Hello,

We equip small machine shops and need a six-axis collaborative robot arm that loads and unloads lathes beside the operator, over two shifts. We expect to sell 300 a year.

It must carry 5 kg, gripper included, with the load's centre up to 100 mm off the tool face. With the tool pointing down at bench height it must reach 850 mm from the shoulder axis. Every joint should make 180°/s. The elbow needs at least 150° either way from zero, the others at least 300°. Repeatability should be within ±0.1 mm.

Two people lift the arm onto its bench, so keep it under 22 kg. The foot must fit a 180 mm circle. Our benches have four M8 bolts on a 140 mm circle and two 8 mm dowels on the same circle, each midway between two bolts. The top is closed, so the supply comes in from the side: one screened 7.5 mm cable from our cabinet, with 48 V, 250 W on average, and CAN.

Our grippers use six M4 screws on a 56 mm circle and a 4 mm dowel on that circle, midway between two screws. They centre in a 44 mm recess or over a 67 mm boss. They take 24 V, 1 A through M8 plugs at the tool end. No cable may run along the outside of the arm. Coolant mist is normal, so IP54.

The safety functions must reach PL d. If power fails, the arm must hold its load, yet a trapped person must be able to get free without power. Operators start hand guiding at the tool, and should see its status light from any side.

The maker is a small robot builder with its own machine shop. It can't run permanent metal moulds for large metal pieces, and it assembles by hand. Customers must be able to exchange a joint's drive with hand tools.

Regards

## Design

**1. The stretched arm sets the shoulder**

The worst case is the arm held level with its load. At 950 mm, 5 kg alone gives 5 × 9.81 × 0.95 = 47 N m, and the arm's own weight will about double that. Each kilogram at the wrist therefore counts nearly as much as payload. Lathe tending also needs wrists that turn a long way, with the wires inside them.

**2. A motor in every joint, and an offset wrist**

- Motors in the foot with belts would lighten the arm, but belts have to cross joints that turn 300° either way. Each joint gets its own motor.
- A wrist with three axes through one point needs nested housings and bevel gears. I let the axes cross at two points 94 mm apart instead, so that all three use the same size of drive.
- Shoulder to elbow is 428 mm and elbow to wrist 420 mm. With the tool down at bench height, the reach is √(848² − 41.5²) + 94 = 941 mm.

**3. Two sizes of drive**

The load's centre can lie √(94² + 188.5²) = 211 mm from the first wrist axis.

| Joint | Load | Available |
|---|---|---|
| Shoulder | 5 × 9.81 × 1.059 = 52 N m, plus an estimated 57 for the arm: 109 | 120 rated, 150 peak |
| Elbow | 31 N m from the payload alone | 120 |
| Wrist 1 | 10.3 N m from the payload, about 11 with the last joint | 14 rated, 28 peak |

One size throughout would be simpler. But a large joint weighs about 4 kg against 1.2 kg, and three of them at the wrist would add 3 × 2.8 × 9.81 × 0.85 = 70 N m, which overloads the shoulder. A small drive can't carry the elbow. So base, shoulder and elbow are large, and the three wrists small.

**4. Strain wave gears, measured at the output**

A planetary gear with 3 arc minutes of backlash would lose 0.8 mm at 942 mm. I take strain wave gears, size 25 at 120:1 and size 14 at 100:1.

- 180°/s is 30 rpm, so the motors turn at 3,600 and 3,000 rpm.
- The large motor's 1.45 N m gives 1.45 × 120 × 0.7 = 122 N m. The small one is held to its gear's average limit of 14.
- A 19-bit ring on the output resolves 2π × 942 / 524,288 = 0.011 mm.
- A crossed roller bearing carries each output. Its seats are 0.25 mm shallower than its rings, so the screws clamp the rings and leave no play.

**5. Wires through the slow tube**

A cable loop round a joint would need room outside it. Instead, a thin tube fixed to the output runs back through the hollow rotor shaft, and the wires never touch the fast shaft. They are held at both ends and twist between. In a large joint a full turn takes up (2π × 3.3)² / (2 × 121) = 1.8 mm of the outer wires, which are cut 2.5 mm over length. Seven sections link the foot, the six drive boards and the tool end, so one can be changed alone.

**6. A brake that holds, but can be pushed through**

A friction brake big enough to hold would be thick and draw power all day. I use a spring-driven pin that drops between four spokes of a wheel, and a solenoid that needs 1 W at most to hold it out. Disc springs clamp the wheel between bronze washers and press near its bore, at a radius of about 15 mm. In the large joint it slips at 0.2 × 320 N × 2 faces × 15 mm × 120 = 230 N m, well under the gear's momentary 395 and the 330 that its cup's screws hold. At a friction of 0.3 it would slip at 345, so the slip test must keep it below 330. Worn, I estimate 155 N m, still above the 109 needed. The small one slips at 30 N m, and worn at about 17, against 11.

The price is a drop: the spokes stand 90° apart, which is 0.75° at a large joint. From rest, the tool can sink 12 mm at 942 mm from the shoulder; the elbow adds up to 7 mm and the first wrist joint about 1.5 mm. Together that is about 20 mm, enough to crush a finger under the gripper, and a moving arm runs on further. So the controller is to end every stop with the motors raising each joint to its next spoke, and they let go once it rests on the pin. This sequence isn't in the model yet. A joint that meets resistance on the way up is lowered slowly onto its pin instead. Two relays cut the motors' power after a set time at the latest, so that no stop waits on the firmware; a joint not yet on its pin then drops as above. When the power fails, this takes stored energy: how much, and whether it sits in the foot or in the buyer's cabinet, is still to be worked out. A drive that has itself failed can't raise its joint, so the force of its joint's drop on a finger must be measured against the limits of ISO/TS 15066.

**7. Smooth joints without visible flanges**

Outside flanges would put bolt heads where hands and sleeves go. Each link is a spigot in a socket with an O-ring in the corner. Six of the eight are held by radial countersunk screws under a rubber band. The countersinks stand 0.1 mm off the threads, so the heads draw the spigot home. At 230 N m, eight M4 screws at 50 mm radius carry 575 N each.

The wrist housings have only 10 mm between barrel and branch end, too little for a 9 mm band and a blend. Four M4 screws hold each of them from inside.

The cap's rim is slanted. It clears the top of the branch on one side and drops toward the back, which bares the plugs under the drive board. A level rim above the branch would hide them.

**8. Foot and tool end**

The foot is 160 mm across, with the bolts in scalloped recesses. The cable enters through a 9 mm port in the rim, is clamped on the bottom plate and ends on a terminal block. The tool end has the gripper's face, three guiding buttons, two M8 sockets and a translucent ring all round, lit by six light pipes.

**Making it at 300 a year**

- **Eight castings from six patterns, A356:** sand cast round cores, then machined at the seats and holes only. Links have 4.5 mm walls. At the upper arm's waist, 109 N m gives about 4 MPa in bending, so strength doesn't set the wall. The tail channels have 2° of draft.
- **Cases, rear plates, tubes and the tool end's two metal pieces, 6061; hubs and output flanges, 7075:** turned, because their concentric seats must run true.
- **Rotor shafts, C45:** turned, then ground at the seats.
- **Large bearing rings, 42CrMo4:** their screws pull across the 0.25 mm gap and bend them. The small ones are 6061.
- **Brake wheels, wear steel:** laser cut and ground.
- **Caps, crowns and tails, PC-ABS:** moulded, at 900 a year of each size.
- **Bought:** gears, motors, bearings, encoders, solenoids, seals and connectors.

**Assembly and service**

1. Bond stators and magnets; fit rotor, bearings and rear plate.
2. Mesh and grease the gear in the open, slide it over the wave generator, and close the drive with two keep screws. It now stays together as a unit that can be exchanged.
3. Fit the clutch and the encoder rings.
4. Put the drives into their housings and add output flange, solenoid, reader and board. Run each joint in, test its slip torque and correct it with a shim. Each wrist housing is screwed on while empty, then takes its own drive.
5. Build upward from the foot. Before each seam closes, thread the wires and park its band, a closed ring, on the link.
6. Fit the caps, then slide the bands over the screws. For service, prise off the crown and undo three screws.

**Check against the brief**

- **5 kg at 100 mm:** met on torque at the wrist, at 11 of 14 N m. At the shoulder, 109 of 120 isn't proof yet, as the arm's 57 is an estimate. It must be worked out from the pieces' weights; above 68, the motor needs a longer stack. The gears' ratings at 2,000 rpm are only 87 and 10. At full stretch and speed the large one keeps (87/109)³ × 2,000/3,600 = 28 % of its rated life. Life over two shifts must be worked out from the buyer's cycle, and tested in constant full-stretch work; if it falls short, a larger gear is needed.
- **Reach:** met, 941 mm.
- **180°/s:** met by motors and gears. Lifting at full stretch and speed takes 109 × 3.14 = 342 W at the shoulder, so it must come in bursts within the 250 W average.
- **Travel:** met as joint ranges, ±165° at the elbow and ±360° elsewhere. In some poses the bench or the arm itself blocks part of this travel. There are no hard stops; the controller keeps all these limits.
- **±0.1 mm:** to be tested.
- **Under 22 kg:** met by estimate, 19.8 kg; to be weighed.
- **Foot, bench and gripper faces:** met. The foot is 160 of 180 mm, with its bolts and dowels on 140 mm; the gripper's screws and dowel are on 56 mm, with a 44 mm recess and a 67 mm boss.
- **Supply and gripper power:** met for the gripper, 24 V and 1 A from the tool board. The supply's average is not: the motors' 48 V × 5 A and the gripper's 24 W make 264 W of 250, so the controller must hold the motors lower.
- **No outside cables:** met. How long the wires bear the twisting is to be tested.
- **IP54:** to be tested. One thin place is the 1.2 mm of metal between the cable port and the bottom plate's seat. The seam bands are EPDM, which swells in the coolant's oil, so they must change to an oil-resistant rubber such as nitrile.
- **Holding without power:** not met yet. By calculation the pins hold once they have caught, but without stored energy to raise the joints, a power failure first lets the tool drop, as named above. Every clutch is slip tested.
- **Freeing a person:** not met yet. Lifting the empty, stretched arm takes (230 + 57) / 0.848 = 340 N at the wrist. With 5 kg on it, that becomes (230 + 109) / 0.848 = 400 N. With a cap off, a knob frees that joint. Someone pinned can hardly do either, so before release the brakes need a sealed release that works from outside, and the freed arm must sink slowly. The model doesn't yet have this release, anything to slow the sinking arm, or the stored energy that raises the joints onto their pins when the power fails. To be tested with users.
- **PL d:** to be proven. Each joint has two processors and two encoder rings for it, but the firmware is still to come.
- **Status light and hand guiding:** met, by the ring all round and three buttons.
- **Tooling and exchange of drives:** met, with two cautions. Ring and flange screws need a torque wrench, at 3.5 and 7 N m in the large size. A wrist housing comes off only after its own drive is out and its bonded tail, which covers two of the four screws, is peeled off, so to exchange the first wrist drive the wrist must be taken apart from the tool end inward.

design.py (build123d, millimetres) builds the pieces and their assembly, and ends with product, the parts list, where each made piece names the folder of its shop programs. Its other words: bodies: what moves as one, the first standing still; joins: how the copies of a body hold; joints: a tree, each at 0 in the pose drawn; stops: copies that meet at the end of a range; couples: gears, screws, belts and cables; springs: their two ends; cables: drawn only; order: each copy with the way it comes from, and how far; show: about six seconds of the product at work; stands: false if it is held, hung or bolted down; mounted: what a wall, door or bench holds; yearly: how many are made in a year; spec: the ratings, loads, sizes and flows of such a product; drives: what moves each axis; tools: tool points with their payload; unit: two parts of one bought reducer or screw. Part 1 of 3:

FILE: design.py
"""Six-axis collaborative arm, 5 kg at 850 mm: three large and three small joint modules in cast housings, joined by two cast links. The forearm is cast in one with the first wrist housing."""

from dataclasses import dataclass
from functools import cache
from math import atan2, ceil, cos, degrees, pi, radians, sin, sqrt, tan

from build123d import *


# ---------------------------------------------------------------- axes and pose
PEDESTAL_HEIGHT = 67.5
GAP = 1  # between the two sides of a joint
UPPER_ARM = 428  # J2 to J3
FOREARM = 420  # J3 to J4
FOREARM_OFFSET = 62  # from the forearm's elbow face to its centre line at the wrist
UPPER_ARM_ANGLE = 142  # from +x toward +z
FOREARM_ANGLE = 41.3
WRIST_PITCH = 1  # J5 above level
WRIST_ROLL = 2  # J6 off upright
TOOL_TURN = 100
ELBOW_RANGE = 165
FULL_RANGE = 360
SPEED = 180  # degrees a second
PAYLOAD = 5

# ---------------------------------------------------------------- fits and standard screws
SEAT_PLAY = 0.03  # pilots and spigots, H7/g6, off the shaft
CENTRE_PLAY = 0.01  # the pilots that centre the gear's cup and the rotor, H6/g5, off the shaft
TUBE_PRESS = 0.04  # the output tube in its hub
BOND_PLAY = 0.05  # bonded seats
LEAD = 0.5  # lead-in chamfers
BAND_THICK, BAND_GRIP = 1, 0.5  # a seam band stands this high on its seat, and is moulded this much a side under it
BAND_PIP = 0.8  # its pips reach this far into the coupling screws' sockets
PRESS = 0.02  # dowel holes are reamed this much under
CLAMP_GAP = 0.25  # the crossed roller's two seats are this much shallower than its rings, which run to 0.1 under size, so that the screws clamp them
COUPLING_DRAW = 0.1  # a socket's countersinks lie this much deeper than the spigot's threads, so that the heads wedge the spigot against its stop
JOURNAL_PRESS = 0.01  # the rotor's ground seats, k5 and N6; the other bearing seats are h6 and H7, and are drawn at their nominal size
SEAL_SQUEEZE = 0.1  # a side, on a shaft seal's rubber case and on its lip
LASER_PLAY, CLUTCH_PLAY = 0.15, 0.1  # a side, in laser-cut holes
GROMMET_SQUEEZE, GROMMET_SLIT = 0.2, 0.8
LINER_GRIP, LINER_PROUD = 0.02, 0.2  # the PTFE liner in the output tube: a side, and over the tube's end
GASKET_THICK, GASKET_WIDTH, GASKET_GAP = 2, 3.2, 1.35  # closed-cell foam, squeezed by a third
GASKET_BACK, GATE_ROOM = 0.2, 0.6  # it lies this far behind the cap's skin, and this much further at the back, clear of the cap's gate
SHIM_THICK = 0.2  # the friction shim under the gear's cup
SPRING_BITE = 0.3  # a wave spring, or a pair of disc springs, is drawn this far into its seats
TAIL_GAP = 0.5  # round the tail in its cast channel
TAPE = 0.05  # bond line under the tail
BARB, BEADS, BEAD_LENGTH, BEAD_ANGLE = 0.5, 6, 7, 15  # the crown's barb snaps under short beads of the cap
PRY_WIDTH, PRY_HEIGHT = 6, 1.2  # a notch for a blade under the crown, at the cap's back
BOARD_THICK = 1.6
O_RING_CORD = 1
SPIGOT_CHAMFER = 1.4  # it crushes a coupling's O-ring by 18 % into the corner of the socket, and leaves it a fifth of spare room
SPIGOT_SHORT = 0.1  # a spigot that stops on its shoulder ends this far off the socket's floor
PITCH = {2: 0.4, 2.5: 0.45, 3: 0.5, 4: 0.7, 5: 0.8}
CLEARANCE = {2: 2.4, 2.5: 2.9, 3: 3.4, 4: 4.5, 5: 5.5}
CAP_HEAD = {2: (3.8, 1.5), 2.5: (4.5, 2), 3: (5.5, 2.5), 4: (7, 3), 5: (8.5, 4)}  # ISO 4762: diameter, key
BUTTON_HEAD = {2.5: (4.7, 1.4, 1.5), 3: (5.7, 1.65, 2)}  # ISO 7380: diameter, height, key
SUNK_HEAD = 2.24  # ISO 10642: head over thread diameter
SUNK_KEY = {3: 2, 4: 2.5}
SUNK_BELOW = 0.2  # a countersunk head under a round face
SET_M, SET_LENGTH, SET_KEY, SET_ANGLE = 2, 3, 0.9, 40  # ISO 4026, in the joint encoder's hub


@dataclass(frozen=True)
class Screws:
    """A circle of equal screws."""
    m: float
    length: float
    count: int
    r: float
    first: float = 0

    def at(self, z, down=False):
        """Their places at height z, each with its z out of the work."""
        return [Rot(0, 0, self.first + 360 * k / self.count) * Pos(self.r, 0, z) * Rot(180 * down, 0, 0) for k in range(self.count)]


@dataclass(frozen=True)
class Connector:
    """A keyed board socket with its plug."""
    name: str
    poles: int
    pitch: float
    width: float
    height: float
    length: float
    grip: float  # how far the plug stands out
    upright: bool = False
    pinned: bool = False  # soldered through the board, or else on lands


@dataclass(frozen=True)
class Bearing:
    """A ball bearing with two contact seals."""
    name: str
    bore: float
    inner: float  # over its inner ring
    outside: float
    width: float


@dataclass(frozen=True)
class Circlip:
    """DIN 471; its groove is 0.1 wider than it."""
    shaft: float
    groove: float
    thick: float
    wide: float


@dataclass(frozen=True)
class WaveSpring:
    bore: float
    outside: float
    thick: float
    waves: int
    free: float
    height: float  # as fitted
    force: float


@dataclass(frozen=True)
class DiscSpring:
    """A slim disc, of the kind that preloads ball bearings: near its fitted height its force hardly changes."""
    bore: float
    outside: float
    thick: float
    free: float
    height: float  # as fitted
    force: float


SIGNAL_PLUG = Connector("latching board connector, 4 poles, 1.25 pitch, side entry, 50 V 1 A", 4, 1.25, 6.8, 4.2, 5, 2)
BRAKE_PLUG = Connector("latching board connector, 2 poles, 1.5 pitch, side entry, 2 A", 2, 1.5, 6, 3.6, 5, 2, pinned=True)
ENCODER_PLUG = Connector("latching board connector, 8 poles, 1 pitch, side entry, 1 A", 8, 1, 10, 3.6, 5, 2)
TOOL_BUS_PLUG = Connector("latching board connector, 4 poles, 2.5 pitch, top entry, 10 A", 4, 2.5, 11.5, 4.6, 5, 1.5, upright=True, pinned=True)
TOOL_IO_PLUG = Connector("latching board connector, 8 poles, 1 pitch, top entry, 1 A", 8, 1, 10, 3.4, 4, 1.5, upright=True)
SUPPLY_PLUG = Connector("plug-in spring terminal block with fixing flanges, 6 poles, 7.62 pitch, 0.2 to 4 mm2, 32 A, 400 V", 6, 7.62, 48, 18, 22, 14)
CORE_D, SIGNAL_D = 0.9, 2.3  # each of the harness's four loose signal cores, and the four together


class Module:
    """One size of joint module: each size is (large, small). z runs from the housing's output edge to the cap, x toward the branch; _r are radii, _z heights."""

    def __init__(m, name):
        m.name = name
        pick = lambda large, small: large if name == "Large" else small

        # housing, cap and tail
        m.barrel = pick(((61, 0), (65.3, 58), (58.5, 131)), ((39.5, 0), (41.7, 44), (39.7, 91)))  # three points of the barrel's arc
        m.cross_z = pick(61.5, 41)  # where the branch's axis crosses
        m.wall = pick(5.5, 4)
        m.proud = pick(2.7, 1.6)  # of the cheeks over cap and tail
        m.skin = pick(2.2, 1.8)  # wall of the mouldings
        m.rim_z, m.rim_slant = pick((101, 23), (68.5, 20))
        m.tail_half = pick(19.5, 12)
        m.cheek_corners = pick((14, 8), (12, 7))  # at the output, at the rim
        m.seam_z, m.top_z = pick((129, 136), (90.5, 95))
        m.dish_r, m.disc_r = pick((38, 29), (26.5, 21))
        m.disc_z, m.disc_dome = pick((131, 1.2), (93.6, 0.7))
        m.snap_length = pick(3, 2.6)

        # coupling to the next link: a spigot in a socket, on an O-ring, with countersunk screws under a band
        m.neck_r = pick(58, 38)
        m.band_width = pick(11.5, 9)
        m.socket_r, m.socket_depth = pick((50, 12), (33, 8.5))
        m.passage_r, m.ledge = pick((43.5, 6), (27.5, 4))
        m.coupling = pick(Screws(4, 16, 8, m.neck_r - BAND_THICK, 22.5), Screws(3, 10, 6, m.neck_r - BAND_THICK, 30))
        m.coupling_in = pick(6.1, 4.7)  # from the socket's end
        m.dowel_d, m.dowel_length, m.dowel_r = pick((3, 8, 46.4), (2, 6, 30))  # the small one is a slotted spring pin
        m.coupling_seal = 2 * (m.socket_r - O_RING_CORD)

        # output side
        m.roller_bore, m.roller_od, m.roller_width, m.roller_pitch = pick((60, 90, 13, 74.2), (30, 55, 10, 42.1))
        m.roller_z = pick(8, 5.5)
        m.ring_z = pick(3.5, 2)  # under the heads of the bearing ring's screws
        m.ring_top_z = m.roller_z + 2  # the bearing ring is centred on the crossed roller
        m.ring_play = pick(0.15, 0)  # in that pilot: the large ring dishes under its screws, and must not pinch the crossed roller
        m.case_z = m.ring_top_z + CLAMP_GAP
        m.flange_r, m.seat_z, m.lip_z = pick((54, 24, 34), (33.5, 18, 25))  # the case's flange, its seat and the top of the housing's lip
        m.recess_r = m.flange_r + 0.3
        m.pilot_r, m.case_r = pick((46, 45.5), (28.25, 28))
        m.ring_screws = pick(Screws(4, 30, 8, 50, 22.5), Screws(2.5, 25, 8, 31, 22.5))  # tightened crosswise to 3.5 and 0.6 N m
        m.case_dowel_d = pick(3, 2.5)  # between housing, case and bearing plate
        m.keep_screws = Screws(m.ring_screws.m, pick(16, 10), 2, m.ring_screws.r)  # they close the drive, so that it is run in and exchanged as a unit
        m.output_seal = pick((70, 80, 5), (40, 48, 3))  # bore, outside, width
        m.hub_r, m.hub_z, m.hub_top_z = pick((33.5, 11.5, 24), (18.7, 8, 17.5))
        m.flange_screws = pick(Screws(5, 30, 8, 23.5, 22.5), Screws(3, 20, 6, 11.7, 30))  # tightened crosswise to 7 and 2 N m
        m.hub_dowel_d, m.hub_dowel_length, m.hub_dowel_r = pick((5, 16, 23.5), (2.5, 10, 12.3))
        m.hub_dowel_angles = pick((0, 135), (0, 120))  # uneven, so that the flange goes on one way only
        m.well_r, m.well_z = pick((29.5, -7), (15.5, -6))  # in the output flange, for those screws' heads
        m.tube_bore, m.tube_od, m.cup_bore, m.tube_seat, m.tube_collar = pick((15, 18, 20, 21, 23), (8, 10.8, 11, 11.5, 13.5))
        m.collar_thick, m.liner_bore = 1.5, pick(14, 7.5)

        # strain wave gear, high-torque cup type, with the catalogue's sizes and bolt circles; the wave generator is bored to order
        m.gear_size, m.ratio = pick((25, 120), (14, 100))
        m.gear_torques = pick((87, 140, 395), (10, 14, 70))  # N m: at 2000 rpm, on average, for a moment
        m.gear_pitch_r = m.gear_size * 2.54 / 2
        m.spline_r, m.spline_width, m.cup_length = pick((42.5, 10, 21.8), (25, 6, 18.5))
        m.cup_z = m.hub_top_z + SHIM_THICK
        m.spline_z = round(m.cup_z + m.cup_length, 1)
        m.spline_screws = pick(Screws(4, 16, 12, 37.5), Screws(3, 10, 6, 22))
        m.boss_r, m.boss_thick, m.washer_thick = pick((20, 5, 2), (11.5, 2.5, 1.5))
        m.cup_screws = pick(Screws(4, 16, 8, 15), Screws(3, 10, 6, 8.5))  # 12.9; with the shim they hold 330 and 90 N m
        m.wall_z = m.spline_z + m.spline_width  # between the gear and the motor
        m.generator_width, m.gear_relief = m.spline_width - 0.4, pick(1.5, 1)  # the wall is sunk behind the cup's edge and the generator

        # frameless motor on a hollow steel shaft; its stack is cut to order
        m.stator_r, m.stator_z, m.stack, m.winding = pick((38, 72, 18, 5), (22.5, 53, 10, 3.5))
        m.air_gap_r, m.rotor_bore, m.overhang = pick((27.5, 44, 1), (16, 24, 1))
        m.motor_torque, m.motor_watts = pick((1.45, 550), (0.27, 85))
        m.floor_z, m.roof_z = m.stator_z - m.winding - 0.5, m.stator_z + m.stack + m.winding + 0.5  # of the motor's room
        m.front_bearing = pick(Bearing("6805", 25, 28.8, 37, 7), Bearing("6803", 17, 19.9, 26, 5))
        m.rear_bearing = pick(Bearing("6806", 30, 33.7, 42, 7), Bearing("6704", 20, 22.3, 27, 4))
        m.tube_bearing = pick(Bearing("6703", 17, 18.7, 23, 4), Bearing("6700", 10, 11.3, 15, 4))  # in the shaft's end: it centres the joint's encoder and shuts the grease in
        m.front_z, m.rear_z = pick((62, 92.5), (46, 65.5))  # lower faces of the rotor's two bearings
        m.shaft_seal, m.shaft_bore = pick(((24, 32, 4), 19), ((16, 22, 3), 12))
        m.gear_clip, m.gear_flat = pick(Circlip(22, 21, 1.2, 2.8), Circlip(15, 14.3, 1, 2.2)), 0.5
        m.case_end_z, m.plate_z, m.boss_top_z = pick((97, 100, 102.7), (68.5, 70.5, 71.7))  # the faces of the bearing plate
        m.front_boss_r, m.rear_boss_r = pick((22, 23), (15.5, 15.5))  # each holds its bearing over the whole width
        m.skirt_r, m.plate_seat_r = pick((37, 39), (21.4, 22.75))  # inside and outside of the plate's pilot, which has a seat of its own above the stator's bore
        # The preload is twice the wave generator's thrust at the rated torque, and above that at the peak; the 6704 bears it for 27000 h at 1900 rpm.
        m.bearing_spring = pick(WaveSpring(35, 41.6, 0.6, 4, 2.7, 2, 240), WaveSpring(23, 26.6, 0.4, 3, 2, 1.25, 45))

        # pin brake: its spoked wheel slips between two bronze washers, which a pair of disc springs presses, at 230 and 30 N m at the joint (friction 0.2).
        # With 0.3 worn off and friction 0.15 it still holds 155 and 17 N m, against the 109 and 11 of arm and load; at friction 0.3 it spares the gear.
        m.brake_clip, m.brake_flat = pick((Circlip(28, 26.6, 1.5, 3.2), 1), (Circlip(18, 17, 1.2, 2.4), 0.6))
        m.clutch_z, m.friction_thick = pick((103.4, 1.2), (72.2, 0.8))
        m.clutch_spring = pick(DiscSpring(28.4, 36, 0.6, 1.4, 0.8, 320), DiscSpring(18.4, 24, 0.35, 0.8, 0.45, 75))
        m.shim_od, m.shim_thick = pick((40, 0.3), (25, 0.2))  # DIN 988, picked from 0.1 to 0.5 when the slip torque is tested, and again in service
        m.wheel_z = m.clutch_z + m.friction_thick
        m.wheel_thick, m.wheel_r, m.wheel_root_r, m.spoke_width, m.spokes = pick((2.8, 24, 19, 4, 4), (1.8, 15.5, 12.5, 2.5, 4))
        m.clutch_spring_z = m.wheel_z + m.wheel_thick + m.friction_thick + m.clutch_spring.height  # where the two discs' outer rims meet
        m.shim_z = m.clutch_spring_z + m.clutch_spring.height
        m.pin_d, m.pin_stroke, m.knob_d, m.knob_thick = pick((5, 3, 9, 1.5), (3, 2, 6, 1))
        m.solenoid_x, m.solenoid_length, m.solenoid_width = pick((33.5, 15, 12), (22.5, 9, 8))
        m.foot_x, m.foot_y, m.foot_thick, m.foot_m, m.foot_screw = pick((30, 9.5, 1.5, 3, 6), (19, 6.3, 1.5, 2, 5))
        m.guide_x, m.guide_thick, m.yoke_thick, m.pin_collar = m.wheel_r + 0.5, pick(3, 2), 1, 0.5
        m.spring_x = m.guide_x + m.guide_thick + m.pin_stroke + m.pin_collar
        m.knob_x = m.solenoid_x + m.solenoid_length + m.pin_stroke + m.knob_thick
        m.pin_length = round(m.solenoid_x + 0.7 * m.solenoid_length - m.guide_x)
        m.solenoid_angle, m.reader_angle = 120, 240

        # encoders: the motor's ring takes the clutch springs' push to a circlip; the joint's ring lies inside it
        m.encoder_z = m.shim_z + m.shim_thick
        m.encoder_r, m.encoder_inner_r, m.encoder_floor = pick((23.5, 18.5, 1), (15.5, 12.5, 0.8))
        m.shaft_end_z, m.track_z, m.tube_end_z = pick((114, 116, 119), (79.4, 81.1, 84))
        m.encoder_hub_r, m.set_z = m.tube_bearing.bore / 2 + SET_LENGTH, m.track_z + SET_M / 2 + 0.1

        # drive board on three short standoffs, cap on three tall ones
        m.short_posts = pick(Screws(3, 20, 3, 42, 90), Screws(2.5, 14, 3, 25.25, 90))
        m.tall_posts = pick(Screws(3, 22, 3, 42, 30), Screws(2.5, 15, 3, 25.25, 30))
        m.post_flats, m.post_stud = pick((5.5, 10), (5, 8))
        m.post_screw, m.lug_screw = 6, pick(8, 6)
        m.board_z, m.lug_z = m.plate_z + m.short_posts.length, m.plate_z + m.tall_posts.length
        m.board_r, m.board_flat, m.board_hole_r = pick((50, 43, 7.7), (32.5, 27, 6.2))
        m.lug_width, m.lug_top_z = pick(8, 7), round(m.seam_z - m.snap_length - 0.3, 1)
        m.holder_wall, m.holder_ear, m.slot_reach = 1.2, 0.8, pick(5.3, 3.9)  # the cable holder
        m.bus_plug = pick(Connector("latching board connector, 2 poles, 5 pitch, side entry, 30 A", 2, 5, 11, 5.6, 9, 3, pinned=True),
                          Connector("latching board connector, 2 poles, 2.5 pitch, side entry, 10 A", 2, 2.5, 6.5, 4.2, 6, 2))  # like the signal plug, it passes the liner
        m.motor_plug = pick(Connector("latching board connector, 3 + 2 poles, 3.5 pitch, side entry, 20 A", 5, 3.5, 19, 5.5, 8, 3, pinned=True),
                            Connector("latching board connector, 3 + 2 poles, 2 pitch, side entry, 8 A", 5, 2, 11.5, 3.6, 6, 2, pinned=True))
        m.motor_plug_r, m.brake_plug_r, m.encoder_plug_r = pick((43, 46, 45), (27.5, 28, 27))
        m.wire_d, m.phase_d, m.wire_pitch, m.wire_bend = pick((2.6, 1.8, 3.3, 9.7), (1.8, 1.2, 2.3, 7.7))
        m.lead_r, m.lead_pitch, m.notch_r, m.notch_width, m.notch_round = pick((32.5, 4.5, 30, 18, 3.5), (19.2, 2.7, 17, 12, 2.5))  # the motor's leads, and their notch in the bearing plate
        m.harness_x = pick(50, 32)  # where the harness runs down beside the case
        m.grommet_bore, m.grommet_length = pick((16, 6), (9, 4))
        m.rated, m.peak = pick((120, 150), (14, 28))  # N m: the motor's through the gear at 70 %, up to the gear's average torque; and the drive's limit


LARGE, SMALL = Module("Large"), Module("Small")


@dataclass(frozen=True)
class Housing:
    m: Module
    branch: float  # from the barrel's axis to the branch's end face or shoulder
    end: str  # a "socket" under a band, a "spigot", a "web" (a socket whose floor is screwed on from inside), or the "link" that it flows into
    lean: float  # of the branch's skin at its end


BASE_HOUSING = Housing(LARGE, 76, "socket", 4)
ARM_HOUSING = Housing(LARGE, 73, "spigot", 5)
FOREARM_HOUSING = Housing(SMALL, 64, "link", 4)
WRIST_HOUSING = Housing(SMALL, 52, "web", 3)
WEB_M, WEB_LENGTH, WEB_R, WEB_ANGLE = 4, 12, 28, 12.5  # a wrist housing's four screws stand in two pairs, so that a driver reaches them over the rim and from under the tail
WEB_ACCESS, WEB_SINK = 7.5, 1  # the holes that their heads pass, and the depth of their seats in the cast web
PAD_SWEEP = 1.1  # the pad behind the tail's channel is this much flatter than the barrel
BLEND_WRAP = 78  # degrees that the branch's blend reaches round each side of the barrel
CHEEK_DRAFT = 2  # the channel's sides lean so that the pattern draws
CAST_ROUND = 2.5  # inside corners
PLUG_M, PLUG_LENGTH = 3, 8  # screws that close the leak-test ports
ARM_PLUG = Pos(67, 0, 120.2) * Rot(0, 10, 0)  # on the cap's side of the branch, square to the skin

# ---------------------------------------------------------------- pedestal and links
BASE_R, BASE_RIM, BASE_ROUND, BASE_CHAMFER = 80, 14.5, 1.5, 1
BASE_FLARE = ((67.5, 26), (60.5, 40))  # radius, height
BASE_ROOM = ((57, 0), (56, 20), (52, 42))
BASE_BOLTS = Screws(8, 0, 4, 70, 45)
BASE_BOLT_HOLE, BASE_SCALLOP, BASE_SCALLOP_Z = 8.5, 14, 12
BASE_DOWELS, BASE_DOWEL_DEPTH, BASE_DOWEL_POINT = Screws(8, 0, 2, BASE_BOLTS.r), 8, 1.5  # the holes end in the drill's point
BASE_PORT_D, BASE_PORT_Z, BASE_PORT_ANGLE = 9, 8.5, 90  # midway between two bolts
SUPPLY_D, SLEEVE_LENGTH = 7.5, 23  # the cabinet's cable and its sleeve in the port
JACKET_X = 38  # where its jacket ends
COVER_R, COVER_EAR, COVER_THICK, COVER_Z, COVER_PLAY = 62, 13, 2.5, 0.3, 0.5  # the plate that closes the foot
COVER_SCREWS = Screws(3, 10, 4, 65, 22.5)
COVER_SEAL, COVER_CORD, COVER_GROOVE, COVER_GLAND = 117, 1.5, 2, 1.15  # its O-ring lies in a groove of the plate, this wide and deep, and seals on the unbroken seat under the port
CLAMP_X, CLAMP_SIZE, CLAMP_SCREWS = 47, (10, 22, 13.5), Screws(3, 16, 2, 7.5, 90)  # on that plate, in line with the port
TERMINAL_X, TERMINAL_FOOT, TERMINAL_SCREWS = -3, 3.5, Screws(3, 6, 2, SUPPLY_PLUG.width / 2 + 4, 90)  # 34 from the clamp, for the cores to fan out
BASE_PLUG_Z, BASE_PLUG_ANGLE = 52.5, -87

WAIST = ((0.2, 50.8), (0.5, 47.3))  # the upper arm's radius at shares of its length
UPPER_ARM_LENGTH = UPPER_ARM - 2 * ARM_HOUSING.branch
LINK_WALL = 4.5
GUSSET_ROUND, GUSSET_RUN = 5, 20  # inside the elbow's bend the ledge's gusset rounds over and runs level into the wall, under the harness
FOREARM_END = FOREARM - FOREARM_HOUSING.branch
# The forearm's sections from the elbow's band to the wrist's blend: the point outside the bend (x, z), the point inside it (x, z), and the half width.
ELBOW_ROW = (-LARGE.neck_r, LARGE.band_width, LARGE.neck_r, LARGE.band_width, LARGE.neck_r)
FOREARM_ROWS = ((-57.6, 27, 58.5, 14, 57), (-55.5, 46, 59.5, 16.5, 55.2), (-50, 66, 61.5, 19, 53.2), (-38, 85, 64, 21, 51), (-20, 98, 67.5, 22.5, 48),
                (6, 106, 73, 23.5, 45.5), (36, 109, 83, 24.5, 43), (70, 107, 99, 26, 41), (105, 103.5, 123, 28, 39.5), (141, 100.5, 151, 29.5, 38.5),
                (177, 98.5, 183, 30.5, 37.5), (213, 97, 215, 31, 37), (249, 96.5, 249, 31, 36.5), (285, 97, 285, 29.5, 36.5), (321, 98, 321, 27, 37))
OVAL_STEPS = 16  # round half a section

# ---------------------------------------------------------------- tool end; z from its socket's end
TOOL_R, TOOL_BORE_R, TOOL_LEDGE_R = 37.4, 28.2, 22.5
TOOL_LEDGE_Z, TOOL_SEAT_Z = -26, -29
TOOL_RING_R, TOOL_RING_Z, TOOL_RING_HEIGHT, TOOL_NECK_R = 38.8, -31, 5.3, 35
TOOL_RING_PLAY = 0.2  # the ring is this much shorter than its groove, so that the flange seats on the body; it is bedded in clear neutral silicone
TOOL_BOSS_R, TOOL_BOSS_Z, TOOL_FACE_Z = 33.5, -38, -46.5
TOOL_RECESS_R, TOOL_RECESS_DEPTH = 22, 6
TOOL_THREADS = Screws(4, 6.5, 6, 28)
TOOL_DOWEL_D, TOOL_DOWEL_DEPTH, TOOL_DOWEL_ANGLE = 4, 5, 210
TOOL_SCREWS = Screws(3, 8, 4, 25.2, 22.5)
TOOL_PIN, TOOL_PIN_D, TOOL_PIN_LENGTH = Pos(0, 31.5, TOOL_SEAT_Z), 3, 8  # it clocks the flange on the body
TOOL_FLAT_R, TOOL_PORT_Z = 36, -19.5
BUTTON_ANGLES, PORT_ANGLES = (-45, 0, 45), (180, 225)
BUTTON_M, BUTTON_DEPTH, PORT_M, PORT_DEPTH, FINE_PITCH = 12, 15, 10, 14, 0.75
TOOL_FLOOR_Z, TOOL_SPACER, TOOL_BOARD_R = -34.5, 3, 22  # the bus socket's pins stand 1.8 out of the board and stay 1.2 off the floor
TOOL_BOARD_SCREWS = Screws(2, 8, 2, 18.5, 110)
TOOL_PLUG_R = 12.5
LIGHT_ANGLES, LIGHT_Z = [7.5 + 60 * k for k in range(6)], -33  # lamps under the board's rim shine through light pipes in the flange's neck into the ring
PIPE_D, PIPE_LENGTH = 2.5, 12

UP = (Align.CENTER, Align.CENTER, Align.MIN)
DOWN = (Align.CENTER, Align.CENTER, Align.MAX)
FLIP = Rot(180, 0, 0)


# ================================================================ sketches and features
class Round(float):
    """A corner's radius, where a plain number is its chamfer."""


def section(*corners):
    """The half section of a round piece, through corners (r, z) or (r, z, chamfer or Round)."""
    with BuildSketch(Plane.XZ) as sketch:
        Polygon(*[c[:2] for c in corners], align=None)
        for r, z, size in (c for c in corners if len(c) > 2):
            corner = sketch.vertices().sort_by_distance((r, z, 0))[0]
            fillet(corner, size) if isinstance(size, Round) else chamfer(corner, size)
    return sketch.sketch


def ring_section(inner, outer, z0, z1):
    return section((inner, z0), (outer, z0), (outer, z1), (inner, z1))


@dataclass
class Holes:
    """Equal holes; each place lies at a mouth, with its z out of the metal."""
    places: list
    d: float
    depth: float
    kind: str = "drilled"  # or reamed, tapped (through), blind (tapped)
    sink: float = 0  # countersink's diameter
    pitch: float = 0  # if not coarse

    @property
    def drill_d(self):
        return self.d if self.kind == "drilled" else round(self.d - 0.2, 1) if self.kind == "reamed" else round(self.d - (self.pitch or PITCH[self.d]), 2)

    @property
    def drill_depth(self):
        return round(self.depth + (1.5 * PITCH[self.d] + 0.1 if self.kind == "blind" else 0.6 * (self.kind == "reamed")), 1)


def drill(*groups):
    for g in groups:
        with Locations(*g.places):
            with Locations((0, 0, 1)):
                Cylinder(g.d / 2, g.depth + 1, align=DOWN, mode=Mode.SUBTRACT)
            if g.drill_depth > g.depth + 0.1:
                Cylinder(g.drill_d / 2, g.drill_depth, align=DOWN, mode=Mode.SUBTRACT)
            if g.sink:
                r = g.sink / 2 + 0.15
                with Locations((0, 0, 0.15)):
                    Cone(0, r, r, align=DOWN, mode=Mode.SUBTRACT)
                    Cylinder(r, 1.5, align=UP, mode=Mode.SUBTRACT)


def thread_depth(size, engaged):
    return round(engaged + 1.5 * PITCH[size], 1)


def radial(angles, r, z):
    return [Rot(0, 0, a) * Pos(r, 0, z) * Rot(0, 90, 0) for a in angles]


def sunk(size, aside=0):
    """The countersink that lets a head lie under a round face, even if it stands aside of the middle."""
    return round(SUNK_HEAD * size + 2 * (SUNK_BELOW + aside), 2)


# ---------------------------------------------------------------- the coupling; a socket's place has its z out of the socket
def coupling_places(m, r):
    c = m.coupling
    return radial([c.first + 360 * k / c.count for k in range(c.count)], r, -m.coupling_in)


def dowel_hole(m, at, depth):
    places = [at * Pos(m.dowel_r, 0, -m.socket_depth)]
    return Holes(places, m.dowel_d - PRESS, depth, "reamed") if m is LARGE else Holes(places, m.dowel_d, depth)


def socket_holes(m, at):
    c = m.coupling
    return [Holes([at * Pos(0, 0, -COUPLING_DRAW) * p for p in coupling_places(m, c.r)], CLEARANCE[c.m], c.r - m.socket_r + 1, sink=sunk(c.m, COUPLING_DRAW)),
            dowel_hole(m, at, m.ledge + 1)]


def spigot_holes(m, at, length, hollow):
    c, r = m.coupling, m.socket_r - SEAT_PLAY / 2
    depth = r - m.passage_r + 1 if hollow else thread_depth(c.m, c.length + SUNK_BELOW - (c.r - r))
    return [Holes([at * p for p in coupling_places(m, r)], c.m, depth, "tapped" if hollow else "blind"),
            Holes([at * Pos(m.dowel_r, 0, -length) * FLIP], m.dowel_d + 0.1, m.dowel_length / 2 + 1)]


def web_places():
    """On the floor of a wrist housing's socket, each with its z into the housing."""
    return [Rot(0, 0, angle + side * WEB_ANGLE) * Pos(WEB_R, 0, -SMALL.socket_depth) * FLIP for angle in (90, 270) for side in (-1, 1)]


def web_seats():
    return [place * Pos(0, 0, SMALL.ledge) for place in web_places()]


def band_seat(m, at):
    with Locations(at):
        Cylinder(m.neck_r - BAND_THICK, m.band_width, align=DOWN)


def bore_socket(m, at, holes=None):
    with Locations(at):
        Cylinder(m.socket_r, m.socket_depth, align=DOWN, mode=Mode.SUBTRACT)
        Cone(m.socket_r, m.socket_r + LEAD, LEAD, align=DOWN, mode=Mode.SUBTRACT)
    drill(*holes or socket_holes(m, at))


def leave_ledge(m, at):
    """Narrows a casting's room to the passage, under a socket and its floor."""
    under, gusset_r, wall_r = -m.socket_depth - m.ledge, m.dowel_r + m.dowel_d / 2 + 0.5, m.neck_r - LINK_WALL
    crest, outer = under - 1.5 * (wall_r - gusset_r), wall_r + GUSSET_RUN
    ledge = section((m.passage_r, 2), (m.passage_r, under), (gusset_r, under), (wall_r, crest, Round(GUSSET_ROUND)), (outer, crest), (outer, 2))
    revolve(at * ledge, Axis(at.position, at.z_axis.direction), mode=Mode.SUBTRACT)


# ================================================================ housings
@cache
def barrel_circle(m):
    arc = Edge.make_three_point_arc(*m.barrel)
    return arc.arc_center.X, arc.arc_center.Y, arc.radius


def barrel_r(m, z, less=0):
    x, middle, radius = barrel_circle(m)
    return x + sqrt(radius**2 - (z - middle) ** 2) - less


def barrel_section(m, z0, z1, less=0, foot_round=0):
    with BuildSketch(Plane.XZ) as sketch:
        with BuildLine():
            low, middle, high = [(barrel_r(m, z, less), z) for z in (z0, (z0 + z1) / 2, z1)]
            ThreePointArc(low, middle, high)
            Polyline(high, (0, z1), (0, z0), low)
        make_face()
        if foot_round:
            fillet(sketch.vertices().sort_by_distance((low[0], z0, 0))[0], foot_round)
    return sketch.sketch


def rim_plane(m, above=0):
    slant = radians(m.rim_slant)
    return Plane((0, 0, m.rim_z), x_dir=(cos(slant), 0, sin(slant)), z_dir=(-sin(slant), 0, cos(slant))).offset(above)


def branch_end(h):
    return Pos(h.branch, 0, h.m.cross_z) * Rot(0, 90, 0) * Rot(0, 0, 90)


def spigot_length(m):
    return m.socket_depth - SPIGOT_SHORT


def blend_rails(h, count):
    """Lines along the branch's skin, from the cap's side round: it leaves the barrel along a saddle, almost tangent to it, and ends on the neck's circle."""
    m, rails = h.m, []
    end_x = h.branch - m.band_width * (h.end == "socket")
    for k in range(count):
        across, along = sin(2 * pi * k / count), cos(2 * pi * k / count)
        turn, z = radians(BLEND_WRAP) * across, m.cross_z + 0.6 + (m.cross_z - 0.4) * along
        foot = Vector(barrel_r(m, z) * cos(turn), barrel_r(m, z) * sin(turn), z)
        normal = Vector(cos(turn), sin(turn), barrel_r(m, z - 0.5) - barrel_r(m, z + 0.5)).normalized()
        end = Vector(end_x, m.neck_r * across, m.cross_z + m.neck_r * along)
        chord = end - foot
        leave = ((chord - normal * chord.dot(normal)).normalized() + normal * (0.06 + 0.3 * along**4)).normalized()
        arrive = Vector(1, -tan(radians(h.lean)) * across, -tan(radians(h.lean)) * along)
        drop = (foot - Vector(foot.X, 0, m.cross_z)).length - m.neck_r
        first = min(0.35 * chord.length, 0.6 * drop / max(-leave.dot(Vector(0, across, along)), 0.01))
        foot -= normal * 0.15
        rails.append(Edge.make_bezier(foot, foot + leave * first, end - arrive * 0.4 * chord.length, end))
    return rails


def blend(h, count=32):
    m, rails = h.m, blend_rails(h, count)
    loop = lambda points: Wire([Edge.make_spline(points, periodic=True, parameters=list(range(count + 1)))])
    loops = [loop([rail.position_at(k / 8) for rail in rails]) for k in range(9)]
    root = loop([Vector(0, 10 * sin(2 * pi * k / count), m.cross_z + 10 * cos(2 * pi * k / count)) for k in range(count)])
    return Solid(Shell([*Shell.make_loft(loops).faces(), *Shell.make_loft([root, loops[0]], ruled=True).faces(), Face(root), Face(loops[-1])])).fix()


def tail_strip(m, gap=0):
    """The strip at the back of a housing between its two round-cornered cheeks, with draft; gap keeps it off them."""
    (low, high), side = m.cheek_corners, m.tail_half - gap
    back, deep = -barrel_r(m, m.cross_z) - 1, m.tail_half + 5
    over_rim = lambda x: m.rim_z + x * tan(radians(m.rim_slant)) + 0.5 + gap
    with BuildPart() as cheek:
        with BuildSketch(Plane.XZ):
            Polygon((-2, -0.2 - gap), (deep + 2, -1 - gap), (deep + 2, over_rim(back + deep + 2)), (-2, over_rim(back - 2)), align=None)
        extrude(amount=-3 * low)
        corners = cheek.edges().group_by(Axis.Y)[0].sort_by(Axis.Z)
        fillet([corners[0]], low + gap)
        fillet([cheek.edges().group_by(Axis.Y)[0].sort_by(Axis.Z)[-1]], high + gap)
    with BuildPart() as strip:
        with BuildSketch(Plane.YZ.offset(back)):
            with Locations((0, -6)):
                Rectangle(2 * (m.tail_half + low + 2), over_rim(back + deep) + 10, align=(Align.CENTER, Align.MIN))
        extrude(amount=deep, taper=CHEEK_DRAFT)
        placed = Pos(back, side) * Rot(0, 0, -CHEEK_DRAFT) * cheek.part
        add([placed, placed.mirror(Plane.XZ)], mode=Mode.SUBTRACT)
    return strip.part


@cache
def channel(m):
    with BuildPart() as cut:
        add(tail_strip(m))
        revolve(barrel_section(m, -10, m.top_z, m.proud + m.skin + TAPE), Axis.Z, mode=Mode.SUBTRACT)
    return cut.part


@cache
def housing_skin(h, below=0):
    """The outside, before the rim is cut; below lengthens it at the output."""
    with BuildPart() as skin:
        revolve(barrel_section(h.m, -below, h.m.top_z), Axis.Z)
        add(blend(h))
        add(channel(h.m), mode=Mode.SUBTRACT)
    return skin.part


@cache
def barrel_room(m):
    """Over the lip, with a pad behind the tail's channel."""
    back, sweep = barrel_r(m, m.cross_z, m.proud + m.skin + m.wall + 1), PAD_SWEEP * barrel_r(m, m.cross_z)
    with BuildPart() as room:
        revolve(barrel_section(m, m.lip_z, m.top_z, m.wall, CAST_ROUND), Axis.Z)
        with Locations((sweep - back, 0, 0)):
            Cylinder(sweep, 3 * m.top_z, mode=Mode.INTERSECT)
    return room.part


def leave_lip(m, at=Location()):
    """Keeps a branch's room off the lip that carries the module."""
    with Locations(at):
        Cylinder(m.recess_r + m.wall, m.lip_z, align=UP, mode=Mode.SUBTRACT)


def passage_r(h):
    return h.m.well_r - 1 if h.end == "web" else h.m.passage_r


@cache
def housing_room(h):
    m, web = h.m, h.end == "web"
    end_x = h.branch - m.ledge - m.socket_depth * (h.end != "spigot") - WEB_SINK * web
    with BuildPart() as room:
        for x, wide in ((0, barrel_r(m, m.cross_z, m.wall + 1)), (end_x, m.neck_r - m.wall)):
            with BuildSketch(Plane.YZ.offset(x)) as outline:
                with Locations((0, m.cross_z)):
                    Ellipse(wide, m.neck_r - m.wall - 0.5, rotation=180 * web)
                if web:  # the lip runs on into the web, which is solid round the lower screws
                    split(bisect_by=Plane.ZX.offset(m.lip_z + 0.5))
        loft()
        if not web:
            fillet(room.faces().sort_by(Axis.X)[-1].edges(), CAST_ROUND)
        with Locations(branch_end(h) * Pos(0, 0, m.socket_depth)):
            Cylinder(passage_r(h), h.branch - end_x + m.socket_depth + 5, align=DOWN)
        leave_lip(m)
        add(barrel_room(m))
    return room.part


def plug_hole(place, depth):
    return Holes([place], PLUG_M, depth, "tapped", sink=sunk(PLUG_M))


def case_dowel(m):
    """It clocks the drive in its housing."""
    return Pos(0, m.ring_screws.r, m.seat_z)


def lip_holes(m, at=Location()):
    thick = m.lip_z - m.seat_z + 0.5
    return [Holes([at * place for place in m.ring_screws.at(m.seat_z, down=True)], m.ring_screws.m, thick, "tapped"),
            Holes([at * case_dowel(m) * FLIP], m.case_dowel_d - PRESS, m.dowel_length / 2, "reamed")]


def bore_barrel(m, at=Location()):
    """The recess, the seat and the pilot for the module."""
    recess = section((0, 0), (m.recess_r + LEAD, 0), (m.recess_r, LEAD), (m.recess_r, m.seat_z), (m.pilot_r, m.seat_z, LEAD), (m.pilot_r, m.lip_z), (0, m.lip_z))
    revolve(at * recess, Axis(at.position, at.z_axis.direction), mode=Mode.SUBTRACT)
    drill(*lip_holes(m, at))


def branch_holes(h):
    """What is drilled in a branch that ends in a spigot or in a web."""
    m, at = h.m, branch_end(h)
    if h.end == "web":
        reach = h.branch - m.socket_depth - m.ledge + barrel_r(m, m.cross_z)
        return [Holes([at * place * FLIP for place in web_places()], CLEARANCE[WEB_M], m.ledge), dowel_hole(m, at, m.dowel_length / 2),
                Holes([at * seat * Pos(0, 0, reach) for seat in web_seats()], WEB_ACCESS, reach)]
    return spigot_holes(m, at * FLIP, spigot_length(m), True) + [plug_hole(ARM_PLUG, m.neck_r - m.passage_r + 2)]


def make_housing(h):
    m, at = h.m, branch_end(h)
    with BuildPart() as housing:
        add(housing_skin(h))
        split(bisect_by=rim_plane(m), keep=Keep.BOTTOM)
        if h.end == "socket":
            band_seat(m, at)
        if h.end == "spigot":
            r, length = m.socket_r - SEAT_PLAY / 2, spigot_length(m)
            revolve(at * section((0, 0), (r, 0), (r, length, SPIGOT_CHAMFER - SPIGOT_SHORT), (0, length)), Axis(at.position, (1, 0, 0)))
        add(housing_room(h), mode=Mode.SUBTRACT)
        bore_barrel(m)
        if h.end == "spigot":
            drill(*branch_holes(h))
        else:
            bore_socket(m, at, branch_holes(h) if h.end == "web" else None)
    return housing.part


# ================================================================ pedestal, upper arm, forearm
BASE_SOCKET = Pos(0, 0, PEDESTAL_HEIGHT)
UPPER_ARM_SOCKETS = (FLIP, Pos(0, 0, UPPER_ARM_LENGTH) * Rot(0, 0, 180))
ELBOW_SOCKET = FLIP
WRIST_BARREL = Pos(FOREARM, 0, FOREARM_OFFSET - SMALL.cross_z) * Rot(0, 0, 180)
BASE_PORT = radial([BASE_PORT_ANGLE], BASE_R, BASE_PORT_Z)[0]
CLAMP_AT, TERMINAL_AT = [Rot(0, 0, BASE_PORT_ANGLE) * Pos(x, 0, COVER_Z + COVER_THICK) for x in (CLAMP_X, TERMINAL_X)]
COVER_GROOVE_RS = [(COVER_SEAL + COVER_CORD + side * COVER_GROOVE) / 2 for side in (-1, 1)]
TERMINAL_MOUTH = Rot(0, 0, 180) * Pos(SUPPLY_PLUG.length / 2, 0, 0)
BASE_PLUG = radial([BASE_PLUG_ANGLE], LARGE.neck_r + 0.2, BASE_PLUG_Z)[0]


def pedestal_skin():
    neck_z = PEDESTAL_HEIGHT - LARGE.band_width
    with BuildPart() as skin:
        with BuildSketch(Plane.XZ):
            with BuildLine():
                flare = Spline((BASE_R - 0.3, BASE_RIM), *BASE_FLARE, (LARGE.neck_r, neck_z), tangents=((-1, 0.7), (-0.03, 1)))
                Polyline(flare @ 1, (0, neck_z), (0, 0), (BASE_R, 0), flare @ 0)
            make_face()
            fillet(vertices().sort_by_distance(flare @ 0)[0], BASE_ROUND)
        revolve(axis=Axis.Z)
    return skin.part


def pedestal_room():
    m = LARGE
    ledge_z = PEDESTAL_HEIGHT - m.socket_depth - m.ledge
    with BuildPart() as room:
        revolve(section((0, 0), *BASE_ROOM, (BASE_ROOM[-1][0], ledge_z, Round(2)), (m.passage_r, ledge_z), (m.passage_r, PEDESTAL_HEIGHT), (0, PEDESTAL_HEIGHT)), Axis.Z)
    return room.part


def pedestal_holes():
    return [Holes(BASE_BOLTS.at(0, down=True), BASE_BOLT_HOLE, BASE_FLARE[0][1] + 4),
            Holes(BASE_DOWELS.at(0, down=True), BASE_DOWELS.m, BASE_DOWEL_DEPTH, "reamed"),
            Holes(COVER_SCREWS.at(COVER_Z + COVER_THICK, down=True), COVER_SCREWS.m, thread_depth(COVER_SCREWS.m, COVER_SCREWS.length - COVER_THICK), "blind"),
            Holes([BASE_PORT], BASE_PORT_D, BASE_R - BASE_ROOM[0][0] + 1.5),
            plug_hole(BASE_PLUG, LARGE.neck_r - LARGE.passage_r + 1)]


def cover_outline(play=0):
    with BuildSketch() as sketch:
        Circle(COVER_R + play)
        with PolarLocations(COVER_SCREWS.r, COVER_SCREWS.count, COVER_SCREWS.first):
            Circle(COVER_EAR / 2 + play)
    return sketch.sketch


def make_pedestal():
    with BuildPart() as pedestal:
        add(pedestal_skin())
        chamfer(pedestal.faces().sort_by(Axis.Z)[0].edges(), BASE_CHAMFER)
        band_seat(LARGE, BASE_SOCKET)
        add(pedestal_room(), mode=Mode.SUBTRACT)
        extrude(cover_outline(COVER_PLAY), amount=COVER_Z + COVER_THICK, mode=Mode.SUBTRACT)
        bore_socket(LARGE, BASE_SOCKET)
        with Locations(*BASE_BOLTS.at(BASE_SCALLOP_Z)):
            Cylinder(BASE_SCALLOP / 2, PEDESTAL_HEIGHT, align=UP, mode=Mode.SUBTRACT)
        drill(*pedestal_holes())
        dowels = pedestal_holes()[1]
        with Locations(*BASE_DOWELS.at(dowels.drill_depth)):
            Cone(dowels.drill_d / 2, 0, BASE_DOWEL_POINT, align=UP, mode=Mode.SUBTRACT)
    return pedestal.part


def base_cover_holes():
    threads = [Pos(0, 0, -COVER_Z) * at * place for at, screws in ((CLAMP_AT, CLAMP_SCREWS), (TERMINAL_AT, TERMINAL_SCREWS)) for place in screws.at(0)]
    return [Holes(COVER_SCREWS.at(0, down=True), CLEARANCE[COVER_SCREWS.m], COVER_THICK, sink=round(SUNK_HEAD * COVER_SCREWS.m, 2)), Holes(threads, CLAMP_SCREWS.m, COVER_THICK, "tapped")]


def base_cover_blank():
    with BuildPart() as blank:
        extrude(cover_outline(), amount=COVER_THICK)
    return blank.part


def make_base_cover():
    """It closes the foot and carries the cable's clamp and terminal block."""
    with BuildPart() as cover:
        add(base_cover_blank())
        revolve(ring_section(*COVER_GROOVE_RS, COVER_THICK - COVER_GLAND, COVER_THICK), Axis.Z, mode=Mode.SUBTRACT)
        drill(*base_cover_holes())
    return cover.part


def upper_arm_body(less=0):
    """The waisted body between the two bands."""
    z0, z1, r = LARGE.band_width, UPPER_ARM_LENGTH - LARGE.band_width, LARGE.neck_r
    (share, flare_r), (half, waist_r) = WAIST
    rows = ((r, z0), (flare_r, share * UPPER_ARM_LENGTH), (waist_r, half * UPPER_ARM_LENGTH), (flare_r, (1 - share) * UPPER_ARM_LENGTH), (r, z1))
    with BuildPart() as body:
        with BuildSketch(Plane.XZ):
            with BuildLine():
                waist = Spline(*[(r - less, z) for r, z in rows])
                Polyline(waist @ 1, (0, z1), (0, z0), waist @ 0)
            make_face()
        revolve(axis=Axis.Z)
    return body.part


def upper_arm_room():
    with BuildPart() as room:
        add(upper_arm_body(LINK_WALL))
        for at in UPPER_ARM_SOCKETS:
            leave_ledge(LARGE, at)
    return room.part


def passage(m, at, mode=Mode.SUBTRACT):
    with Locations(at):
        Cylinder(m.passage_r, m.socket_depth + m.ledge + 0.5, align=DOWN, mode=mode)


def make_upper_arm():
    with BuildPart() as arm:
        add(upper_arm_body())
        for at in UPPER_ARM_SOCKETS:
            band_seat(LARGE, at)
        add(upper_arm_room(), mode=Mode.SUBTRACT)
        for at in UPPER_ARM_SOCKETS:
            passage(LARGE, at)
            bore_socket(LARGE, at)
    return arm.part


def half_oval(x0, z0, x1, z1, wide, less=0):
    """The +y half of a section of the forearm, as points from the inside of the bend to its outside."""
    middle, half = Vector((x0 + x1) / 2, 0, (z0 + z1) / 2), Vector((x1 - x0) / 2, 0, (z1 - z0) / 2)
    half, side = half - half.normalized() * less, Vector(0, wide - less, 0)
    return [middle + half * cos(pi * k / OVAL_STEPS) + side * sin(pi * k / OVAL_STEPS) for k in range(OVAL_STEPS + 1)]


def wrist_row(x, high, wide):
    return x, FOREARM_OFFSET + high, x, FOREARM_OFFSET - high, wide


def symmetric_loft(*stretches):
    """A solid through half sections and their mirror images; each stretch of sections is one smooth face a side."""
    def arc(points):
        way = Vector(0, points[1].Y, 0), Vector(0, -points[-2].Y, 0)
        return Edge.make_spline(points, [v * (pi / OVAL_STEPS / sin(pi / OVAL_STEPS)) for v in way], parameters=list(range(OVAL_STEPS + 1)), scale=False)

    flanks = [Shell.make_loft([Wire([arc(points)]) for points in stretch]).face() for stretch in stretches]
    ends = [Face(Wire([edge, edge.mirror(Plane.XZ)])) for edge in (arc(stretches[0][0]), arc(stretches[-1][-1]))]
    return Solid(Shell([*flanks, *[flank.mirror(Plane.XZ) for flank in flanks], *ends])).fix()


@cache
def forearm_body():
    """One skin from the elbow's band over the knee and the tapered shank to the saddle on the wrist's barrel."""
    rails = [WRIST_BARREL * rail for rail in blend_rails(FOREARM_HOUSING, 2 * OVAL_STEPS)[OVAL_STEPS:]]
    rails.append(WRIST_BARREL * blend_rails(FOREARM_HOUSING, 1)[0])
    flare = [[rail.position_at(share) for rail in rails] for share in (1, 0.75, 0.55, 0.38, 0.23, 0.1, 0)]
    return symmetric_loft([half_oval(*row) for row in (ELBOW_ROW, *FOREARM_ROWS)] + flare, [flare[-1], half_oval(*wrist_row(FOREARM, 10, 10))])


@cache
def wrist_barrel(below=0):
    """The first wrist joint's barrel, in its own frame, before the rim is cut; below lengthens it at the output."""
    with BuildPart() as barrel:
        revolve(barrel_section(SMALL, -below, SMALL.top_z), Axis.Z)
        add(channel(SMALL), mode=Mode.SUBTRACT)
    return barrel.part

@cache
def forearm_room():
    r = SMALL.neck_r
    rows = (ELBOW_ROW, *FOREARM_ROWS, wrist_row(FOREARM_END, r, r), wrist_row((FOREARM_END + FOREARM) / 2, r + 1, r + 1), wrist_row(FOREARM, r + 1, r + 2))
    with BuildPart() as room:
        add(symmetric_loft([half_oval(*row, LINK_WALL) for row in rows]))
        leave_ledge(LARGE, ELBOW_SOCKET)
        leave_lip(SMALL, WRIST_BARREL)
        add(WRIST_BARREL * barrel_room(SMALL))
    return room.part


def make_forearm():
    with BuildPart() as arm:
        add(forearm_body())
        add(WRIST_BARREL * wrist_barrel())
        split(bisect_by=Plane(WRIST_BARREL * rim_plane(SMALL).location), keep=Keep.BOTTOM)
        band_seat(LARGE, ELBOW_SOCKET)
        add(forearm_room(), mode=Mode.SUBTRACT)
        passage(LARGE, ELBOW_SOCKET)
        bore_socket(LARGE, ELBOW_SOCKET)
        bore_barrel(SMALL, WRIST_BARREL)
    return arm.part


# ================================================================ covers
def cap_bore_r(m):
    return round(barrel_r(m, m.seam_z, m.proud) - m.skin + 0.1, 1)


def cap_ledge_r(m):
    return cap_bore_r(m) - 2


def lug_outline(m, grow=0):
    """The three lugs of the cap over the tall standoffs; grown, the notches of the board under them."""
    with BuildSketch() as sketch:
        with PolarLocations(m.tall_posts.r + 10, m.tall_posts.count, m.tall_posts.first):
            SlotCenterToCenter(20, m.lug_width + 2 * grow)
    return sketch.sketch


def bead_z(m):
    return m.seam_z - 1


def over_beads(m, profile):
    """What a round profile fills at the cap's beads; the ends of each stretch lean 3 degrees."""
    low, half = m.lug_top_z - m.skin, BEAD_LENGTH / 2
    foot = half + (m.seam_z - low) * tan(radians(3))
    with BuildPart() as stretch:
        with BuildSketch(Plane.YZ):
            Polygon((-foot, low), (foot, low), (half, m.seam_z), (-half, m.seam_z), align=None)
        extrude(amount=m.neck_r + m.skin)
        revolve(profile, Axis.Z, mode=Mode.INTERSECT)
    return [Rot(0, 0, BEAD_ANGLE + 360 * k / BEADS) * stretch.part for k in range(BEADS)]


def bead_windows(m):
    """Gaps in the cap's ledge, through which the mould's core reaches up to form the beads' undersides"""
    bore, inner, low = cap_bore_r(m), cap_ledge_r(m) - 1, m.lug_top_z - m.skin
    return over_beads(m, section((inner, low), (bore + 0.15, low), (bore + 0.07, bead_z(m)), (inner + 0.5, bead_z(m))))


def make_cap(m):
    bore, ledge, ledge_z = cap_bore_r(m), cap_ledge_r(m), m.lug_top_z
    with BuildPart() as room:  # under the ledge, round the lugs
        revolve(barrel_section(m, m.cross_z, ledge_z - 0.6 * m.skin, m.proud + m.skin), Axis.Z)
        revolve(section((0, m.lug_z), (ledge, m.lug_z), (ledge - 0.1, m.seam_z), (0, m.seam_z)), Axis.Z)
        extrude(Pos(0, 0, m.lug_z) * lug_outline(m), amount=2 * m.snap_length + m.skin, taper=-1, mode=Mode.SUBTRACT)
    bead = section((bore, m.seam_z), (bore - BARB, bead_z(m)), (bore + BARB, bead_z(m) - 2 * BARB), (bore + BARB, m.seam_z))  # led in at 27 degrees, and out at 45
    with BuildPart() as cap:
        revolve(barrel_section(m, m.cross_z, m.seam_z, m.proud), Axis.Z)
        add(room.part, mode=Mode.SUBTRACT)
        revolve(section((0, ledge_z), (bore - 0.05, ledge_z), (bore + 0.05, m.seam_z), (0, m.seam_z)), Axis.Z, mode=Mode.SUBTRACT)
        add(bead_windows(m), mode=Mode.SUBTRACT)
        add(over_beads(m, bead))
        with BuildSketch(Plane.XY.offset(m.seam_z - PRY_HEIGHT)):
            with Locations((-bore, 0)):
                Rectangle(4 * m.skin, PRY_WIDTH)
        extrude(amount=PRY_HEIGHT, taper=-5, mode=Mode.SUBTRACT)
        drill(Holes(m.tall_posts.at(ledge_z), CLEARANCE[m.tall_posts.m], ledge_z - m.lug_z))
        split(bisect_by=rim_plane(m, GASKET_GAP), keep=Keep.TOP)
    return cap.part


def make_crown(m):
    """It snaps into the cap, and is prised off at the notch to reach the cap's screws."""
    outer, barb, under, height = barrel_r(m, m.seam_z, m.proud), cap_bore_r(m) - 0.1, m.top_z - m.skin, m.top_z - m.seam_z
    neck, tip_z, barb_z = barb - BARB + 0.02, m.seam_z - m.snap_length, bead_z(m) - BARB + 0.05
    inner = neck - 1.2
    with BuildPart() as crown:
        revolve(section((outer, m.seam_z), (outer - 0.15 * height, m.top_z, Round(0.95 * height)), (m.dish_r + 0.8, m.top_z, Round(m.skin)), (m.dish_r, under),
                        (inner - 0.1, under, Round(under - m.seam_z - 0.5)), (inner, tip_z), (neck - 0.1, tip_z), (barb, barb_z),
                        (neck, barb_z + barb - neck), (neck, m.seam_z)), Axis.Z)
    return crown.part


def make_light_ring(m):
    under, seat_r, seat_z, thick = m.top_z - m.skin, m.disc_r + 0.25, m.disc_z - m.skin + 0.2, 1.3
    with BuildPart() as ring:
        revolve(section((m.dish_r + 2.5, under), (m.dish_r - 0.3, under), (seat_r, m.disc_z - 0.8), (seat_r, seat_z), (seat_r - 2.5, seat_z), (seat_r - 2.5, seat_z - thick),
                        (seat_r + 1.5, seat_z - thick), (m.dish_r + 0.5, under - thick - 0.2), (m.dish_r + 2.5, under - thick - 0.2)), Axis.Z)
    return ring.part


def make_centre_disc(m):
    seat_z, top = m.disc_z - m.skin + 0.2, m.disc_z + m.disc_dome
    with BuildPart() as disc:
        with BuildSketch(Plane.XZ):
            with BuildLine():
                outside = TangentArc((0, top), (m.disc_r, m.disc_z), tangent=(1, 0))
                inside = TangentArc((0, top - m.skin), (m.disc_r - 2.5, seat_z), tangent=(1, 0))
                Polyline(outside @ 1, (m.disc_r, seat_z), inside @ 1)
                Line(inside @ 0, outside @ 0)
            make_face()
        revolve(axis=Axis.Z)
    return disc.part


def make_tail(m):
    with BuildPart() as tail:
        revolve(barrel_section(m, 0, m.top_z, m.proud), Axis.Z)
        revolve(barrel_section(m, 0, m.top_z, m.proud + m.skin), Axis.Z, mode=Mode.SUBTRACT)
        add(tail_strip(m, TAIL_GAP), mode=Mode.INTERSECT)
        split(bisect_by=rim_plane(m), keep=Keep.BOTTOM)
    return tail.part


def gasket_points(m, less, count=24):
    """Points of the barrel's slanted cut, in the rim's plane."""
    points, slant = [], radians(m.rim_slant)
    for k in range(count):
        turn, z = 2 * pi * k / count, m.rim_z
        inward = less + GATE_ROOM * sin(turn / 2) ** 8
        for _ in range(6):
            z = m.rim_z + barrel_r(m, z, inward) * cos(turn) * tan(slant)
        points.append((barrel_r(m, z, inward) * cos(turn) / cos(slant), barrel_r(m, z, inward) * sin(turn)))
    return points


def make_cap_gasket(m):
    with BuildPart() as gasket:
        with BuildSketch():
            for less, mode in ((m.proud + GASKET_BACK, Mode.ADD), (m.proud + GASKET_BACK + GASKET_WIDTH, Mode.SUBTRACT)):
                points = gasket_points(m, less)
                with BuildLine():
                    for k in range(0, len(points), 2):
                        ThreePointArc(points[k], points[k + 1], points[(k + 2) % len(points)])
                make_face(mode=mode)
        extrude(amount=GASKET_THICK)
    return gasket.part


def make_seam_band(m):
    """It covers the coupling's screws; a pip in each screw's socket keeps it from creeping."""
    bore = m.neck_r - BAND_THICK - BAND_GRIP
    with BuildPart() as band:
        revolve(ring_section(bore, m.neck_r, -m.band_width, 0), Axis.Z)
        with Locations(*coupling_places(m, bore - BAND_PIP)):
            Cylinder(0.45 * SUNK_KEY[m.coupling.m], BAND_PIP + BAND_GRIP, align=UP)
    return band.part


# ================================================================ made pieces inside a joint
def plate_dowel(m):
    """It clocks the bearing plate on the case, and ends flush with it."""
    return Pos(m.short_posts.r, 0, m.plate_z)


def joint_case_holes(m):
    posts, flange, plate = m.short_posts.at(m.case_end_z) + m.tall_posts.at(m.case_end_z), m.seat_z - m.case_z, m.plate_z - m.case_end_z
    return [Holes(m.spline_screws.at(m.wall_z, down=True), m.spline_screws.m, thread_depth(m.spline_screws.m, m.spline_screws.length - m.spline_width), "blind"),
            Holes(m.ring_screws.at(m.case_z, down=True), CLEARANCE[m.ring_screws.m], flange),
            Holes(m.keep_screws.at(m.case_z, down=True), m.keep_screws.m, flange, "tapped"),
            Holes([Pos(0, 0, -flange) * case_dowel(m) * FLIP], m.case_dowel_d + 0.1, flange),
            Holes(posts, m.short_posts.m, thread_depth(m.short_posts.m, m.post_stud - plate), "blind"),
            Holes([Pos(0, 0, -plate) * plate_dowel(m)], m.case_dowel_d - PRESS, m.dowel_length - plate, "reamed")]


def case_trough(m):
    """Round the front bearing's boss, for the windings: (inner radius, outer radius, floor, top)."""
    return m.front_boss_r, m.stator_r - 1, m.floor_z, m.front_z + m.front_bearing.width


def make_joint_case(m):
    roller_r, groove_r, groove_z = m.roller_od / 2, m.roller_od / 2 + 1.3 * O_RING_CORD, m.ring_top_z + 0.8 * O_RING_CORD
    shoulder_z, pilot_r = m.roller_z + m.roller_width, m.pilot_r - SEAT_PLAY / 2
    seal_r, bearing_r, stator_r = m.shaft_seal[1] / 2, m.front_bearing.outside / 2, m.stator_r + BOND_PLAY / 2
    relief_r, relief_z, seat_z = round(m.gear_pitch_r + m.gear_relief), m.wall_z + m.gear_relief, m.rear_z - LEAD
    _, ledge_r, _, boss_z = case_trough(m)
    with BuildPart() as case:
        revolve(section((groove_r, m.case_z), (m.flange_r, m.case_z, LEAD), (m.flange_r, m.seat_z, LEAD), (pilot_r, m.seat_z), (pilot_r, m.lip_z), (m.case_r, m.lip_z + 1),
                        (m.case_r, m.case_end_z, LEAD), (m.plate_seat_r, m.case_end_z, 0.3), (m.plate_seat_r, seat_z), (stator_r, seat_z - 1), (stator_r, m.stator_z), (ledge_r, m.stator_z), (ledge_r, boss_z),
                        (bearing_r, boss_z, 0.3), (bearing_r, m.front_z), (seal_r, m.front_z, 0.3), (seal_r, relief_z), (relief_r, relief_z), (relief_r, m.wall_z),
                        (m.spline_r, m.wall_z), (m.spline_r, shoulder_z, LEAD), (roller_r, shoulder_z), (roller_r, groove_z, 0.3), (groove_r, groove_z)), Axis.Z)
        revolve(ring_section(*case_trough(m)), Axis.Z, mode=Mode.SUBTRACT)
        drill(*joint_case_holes(m))
    return case.part
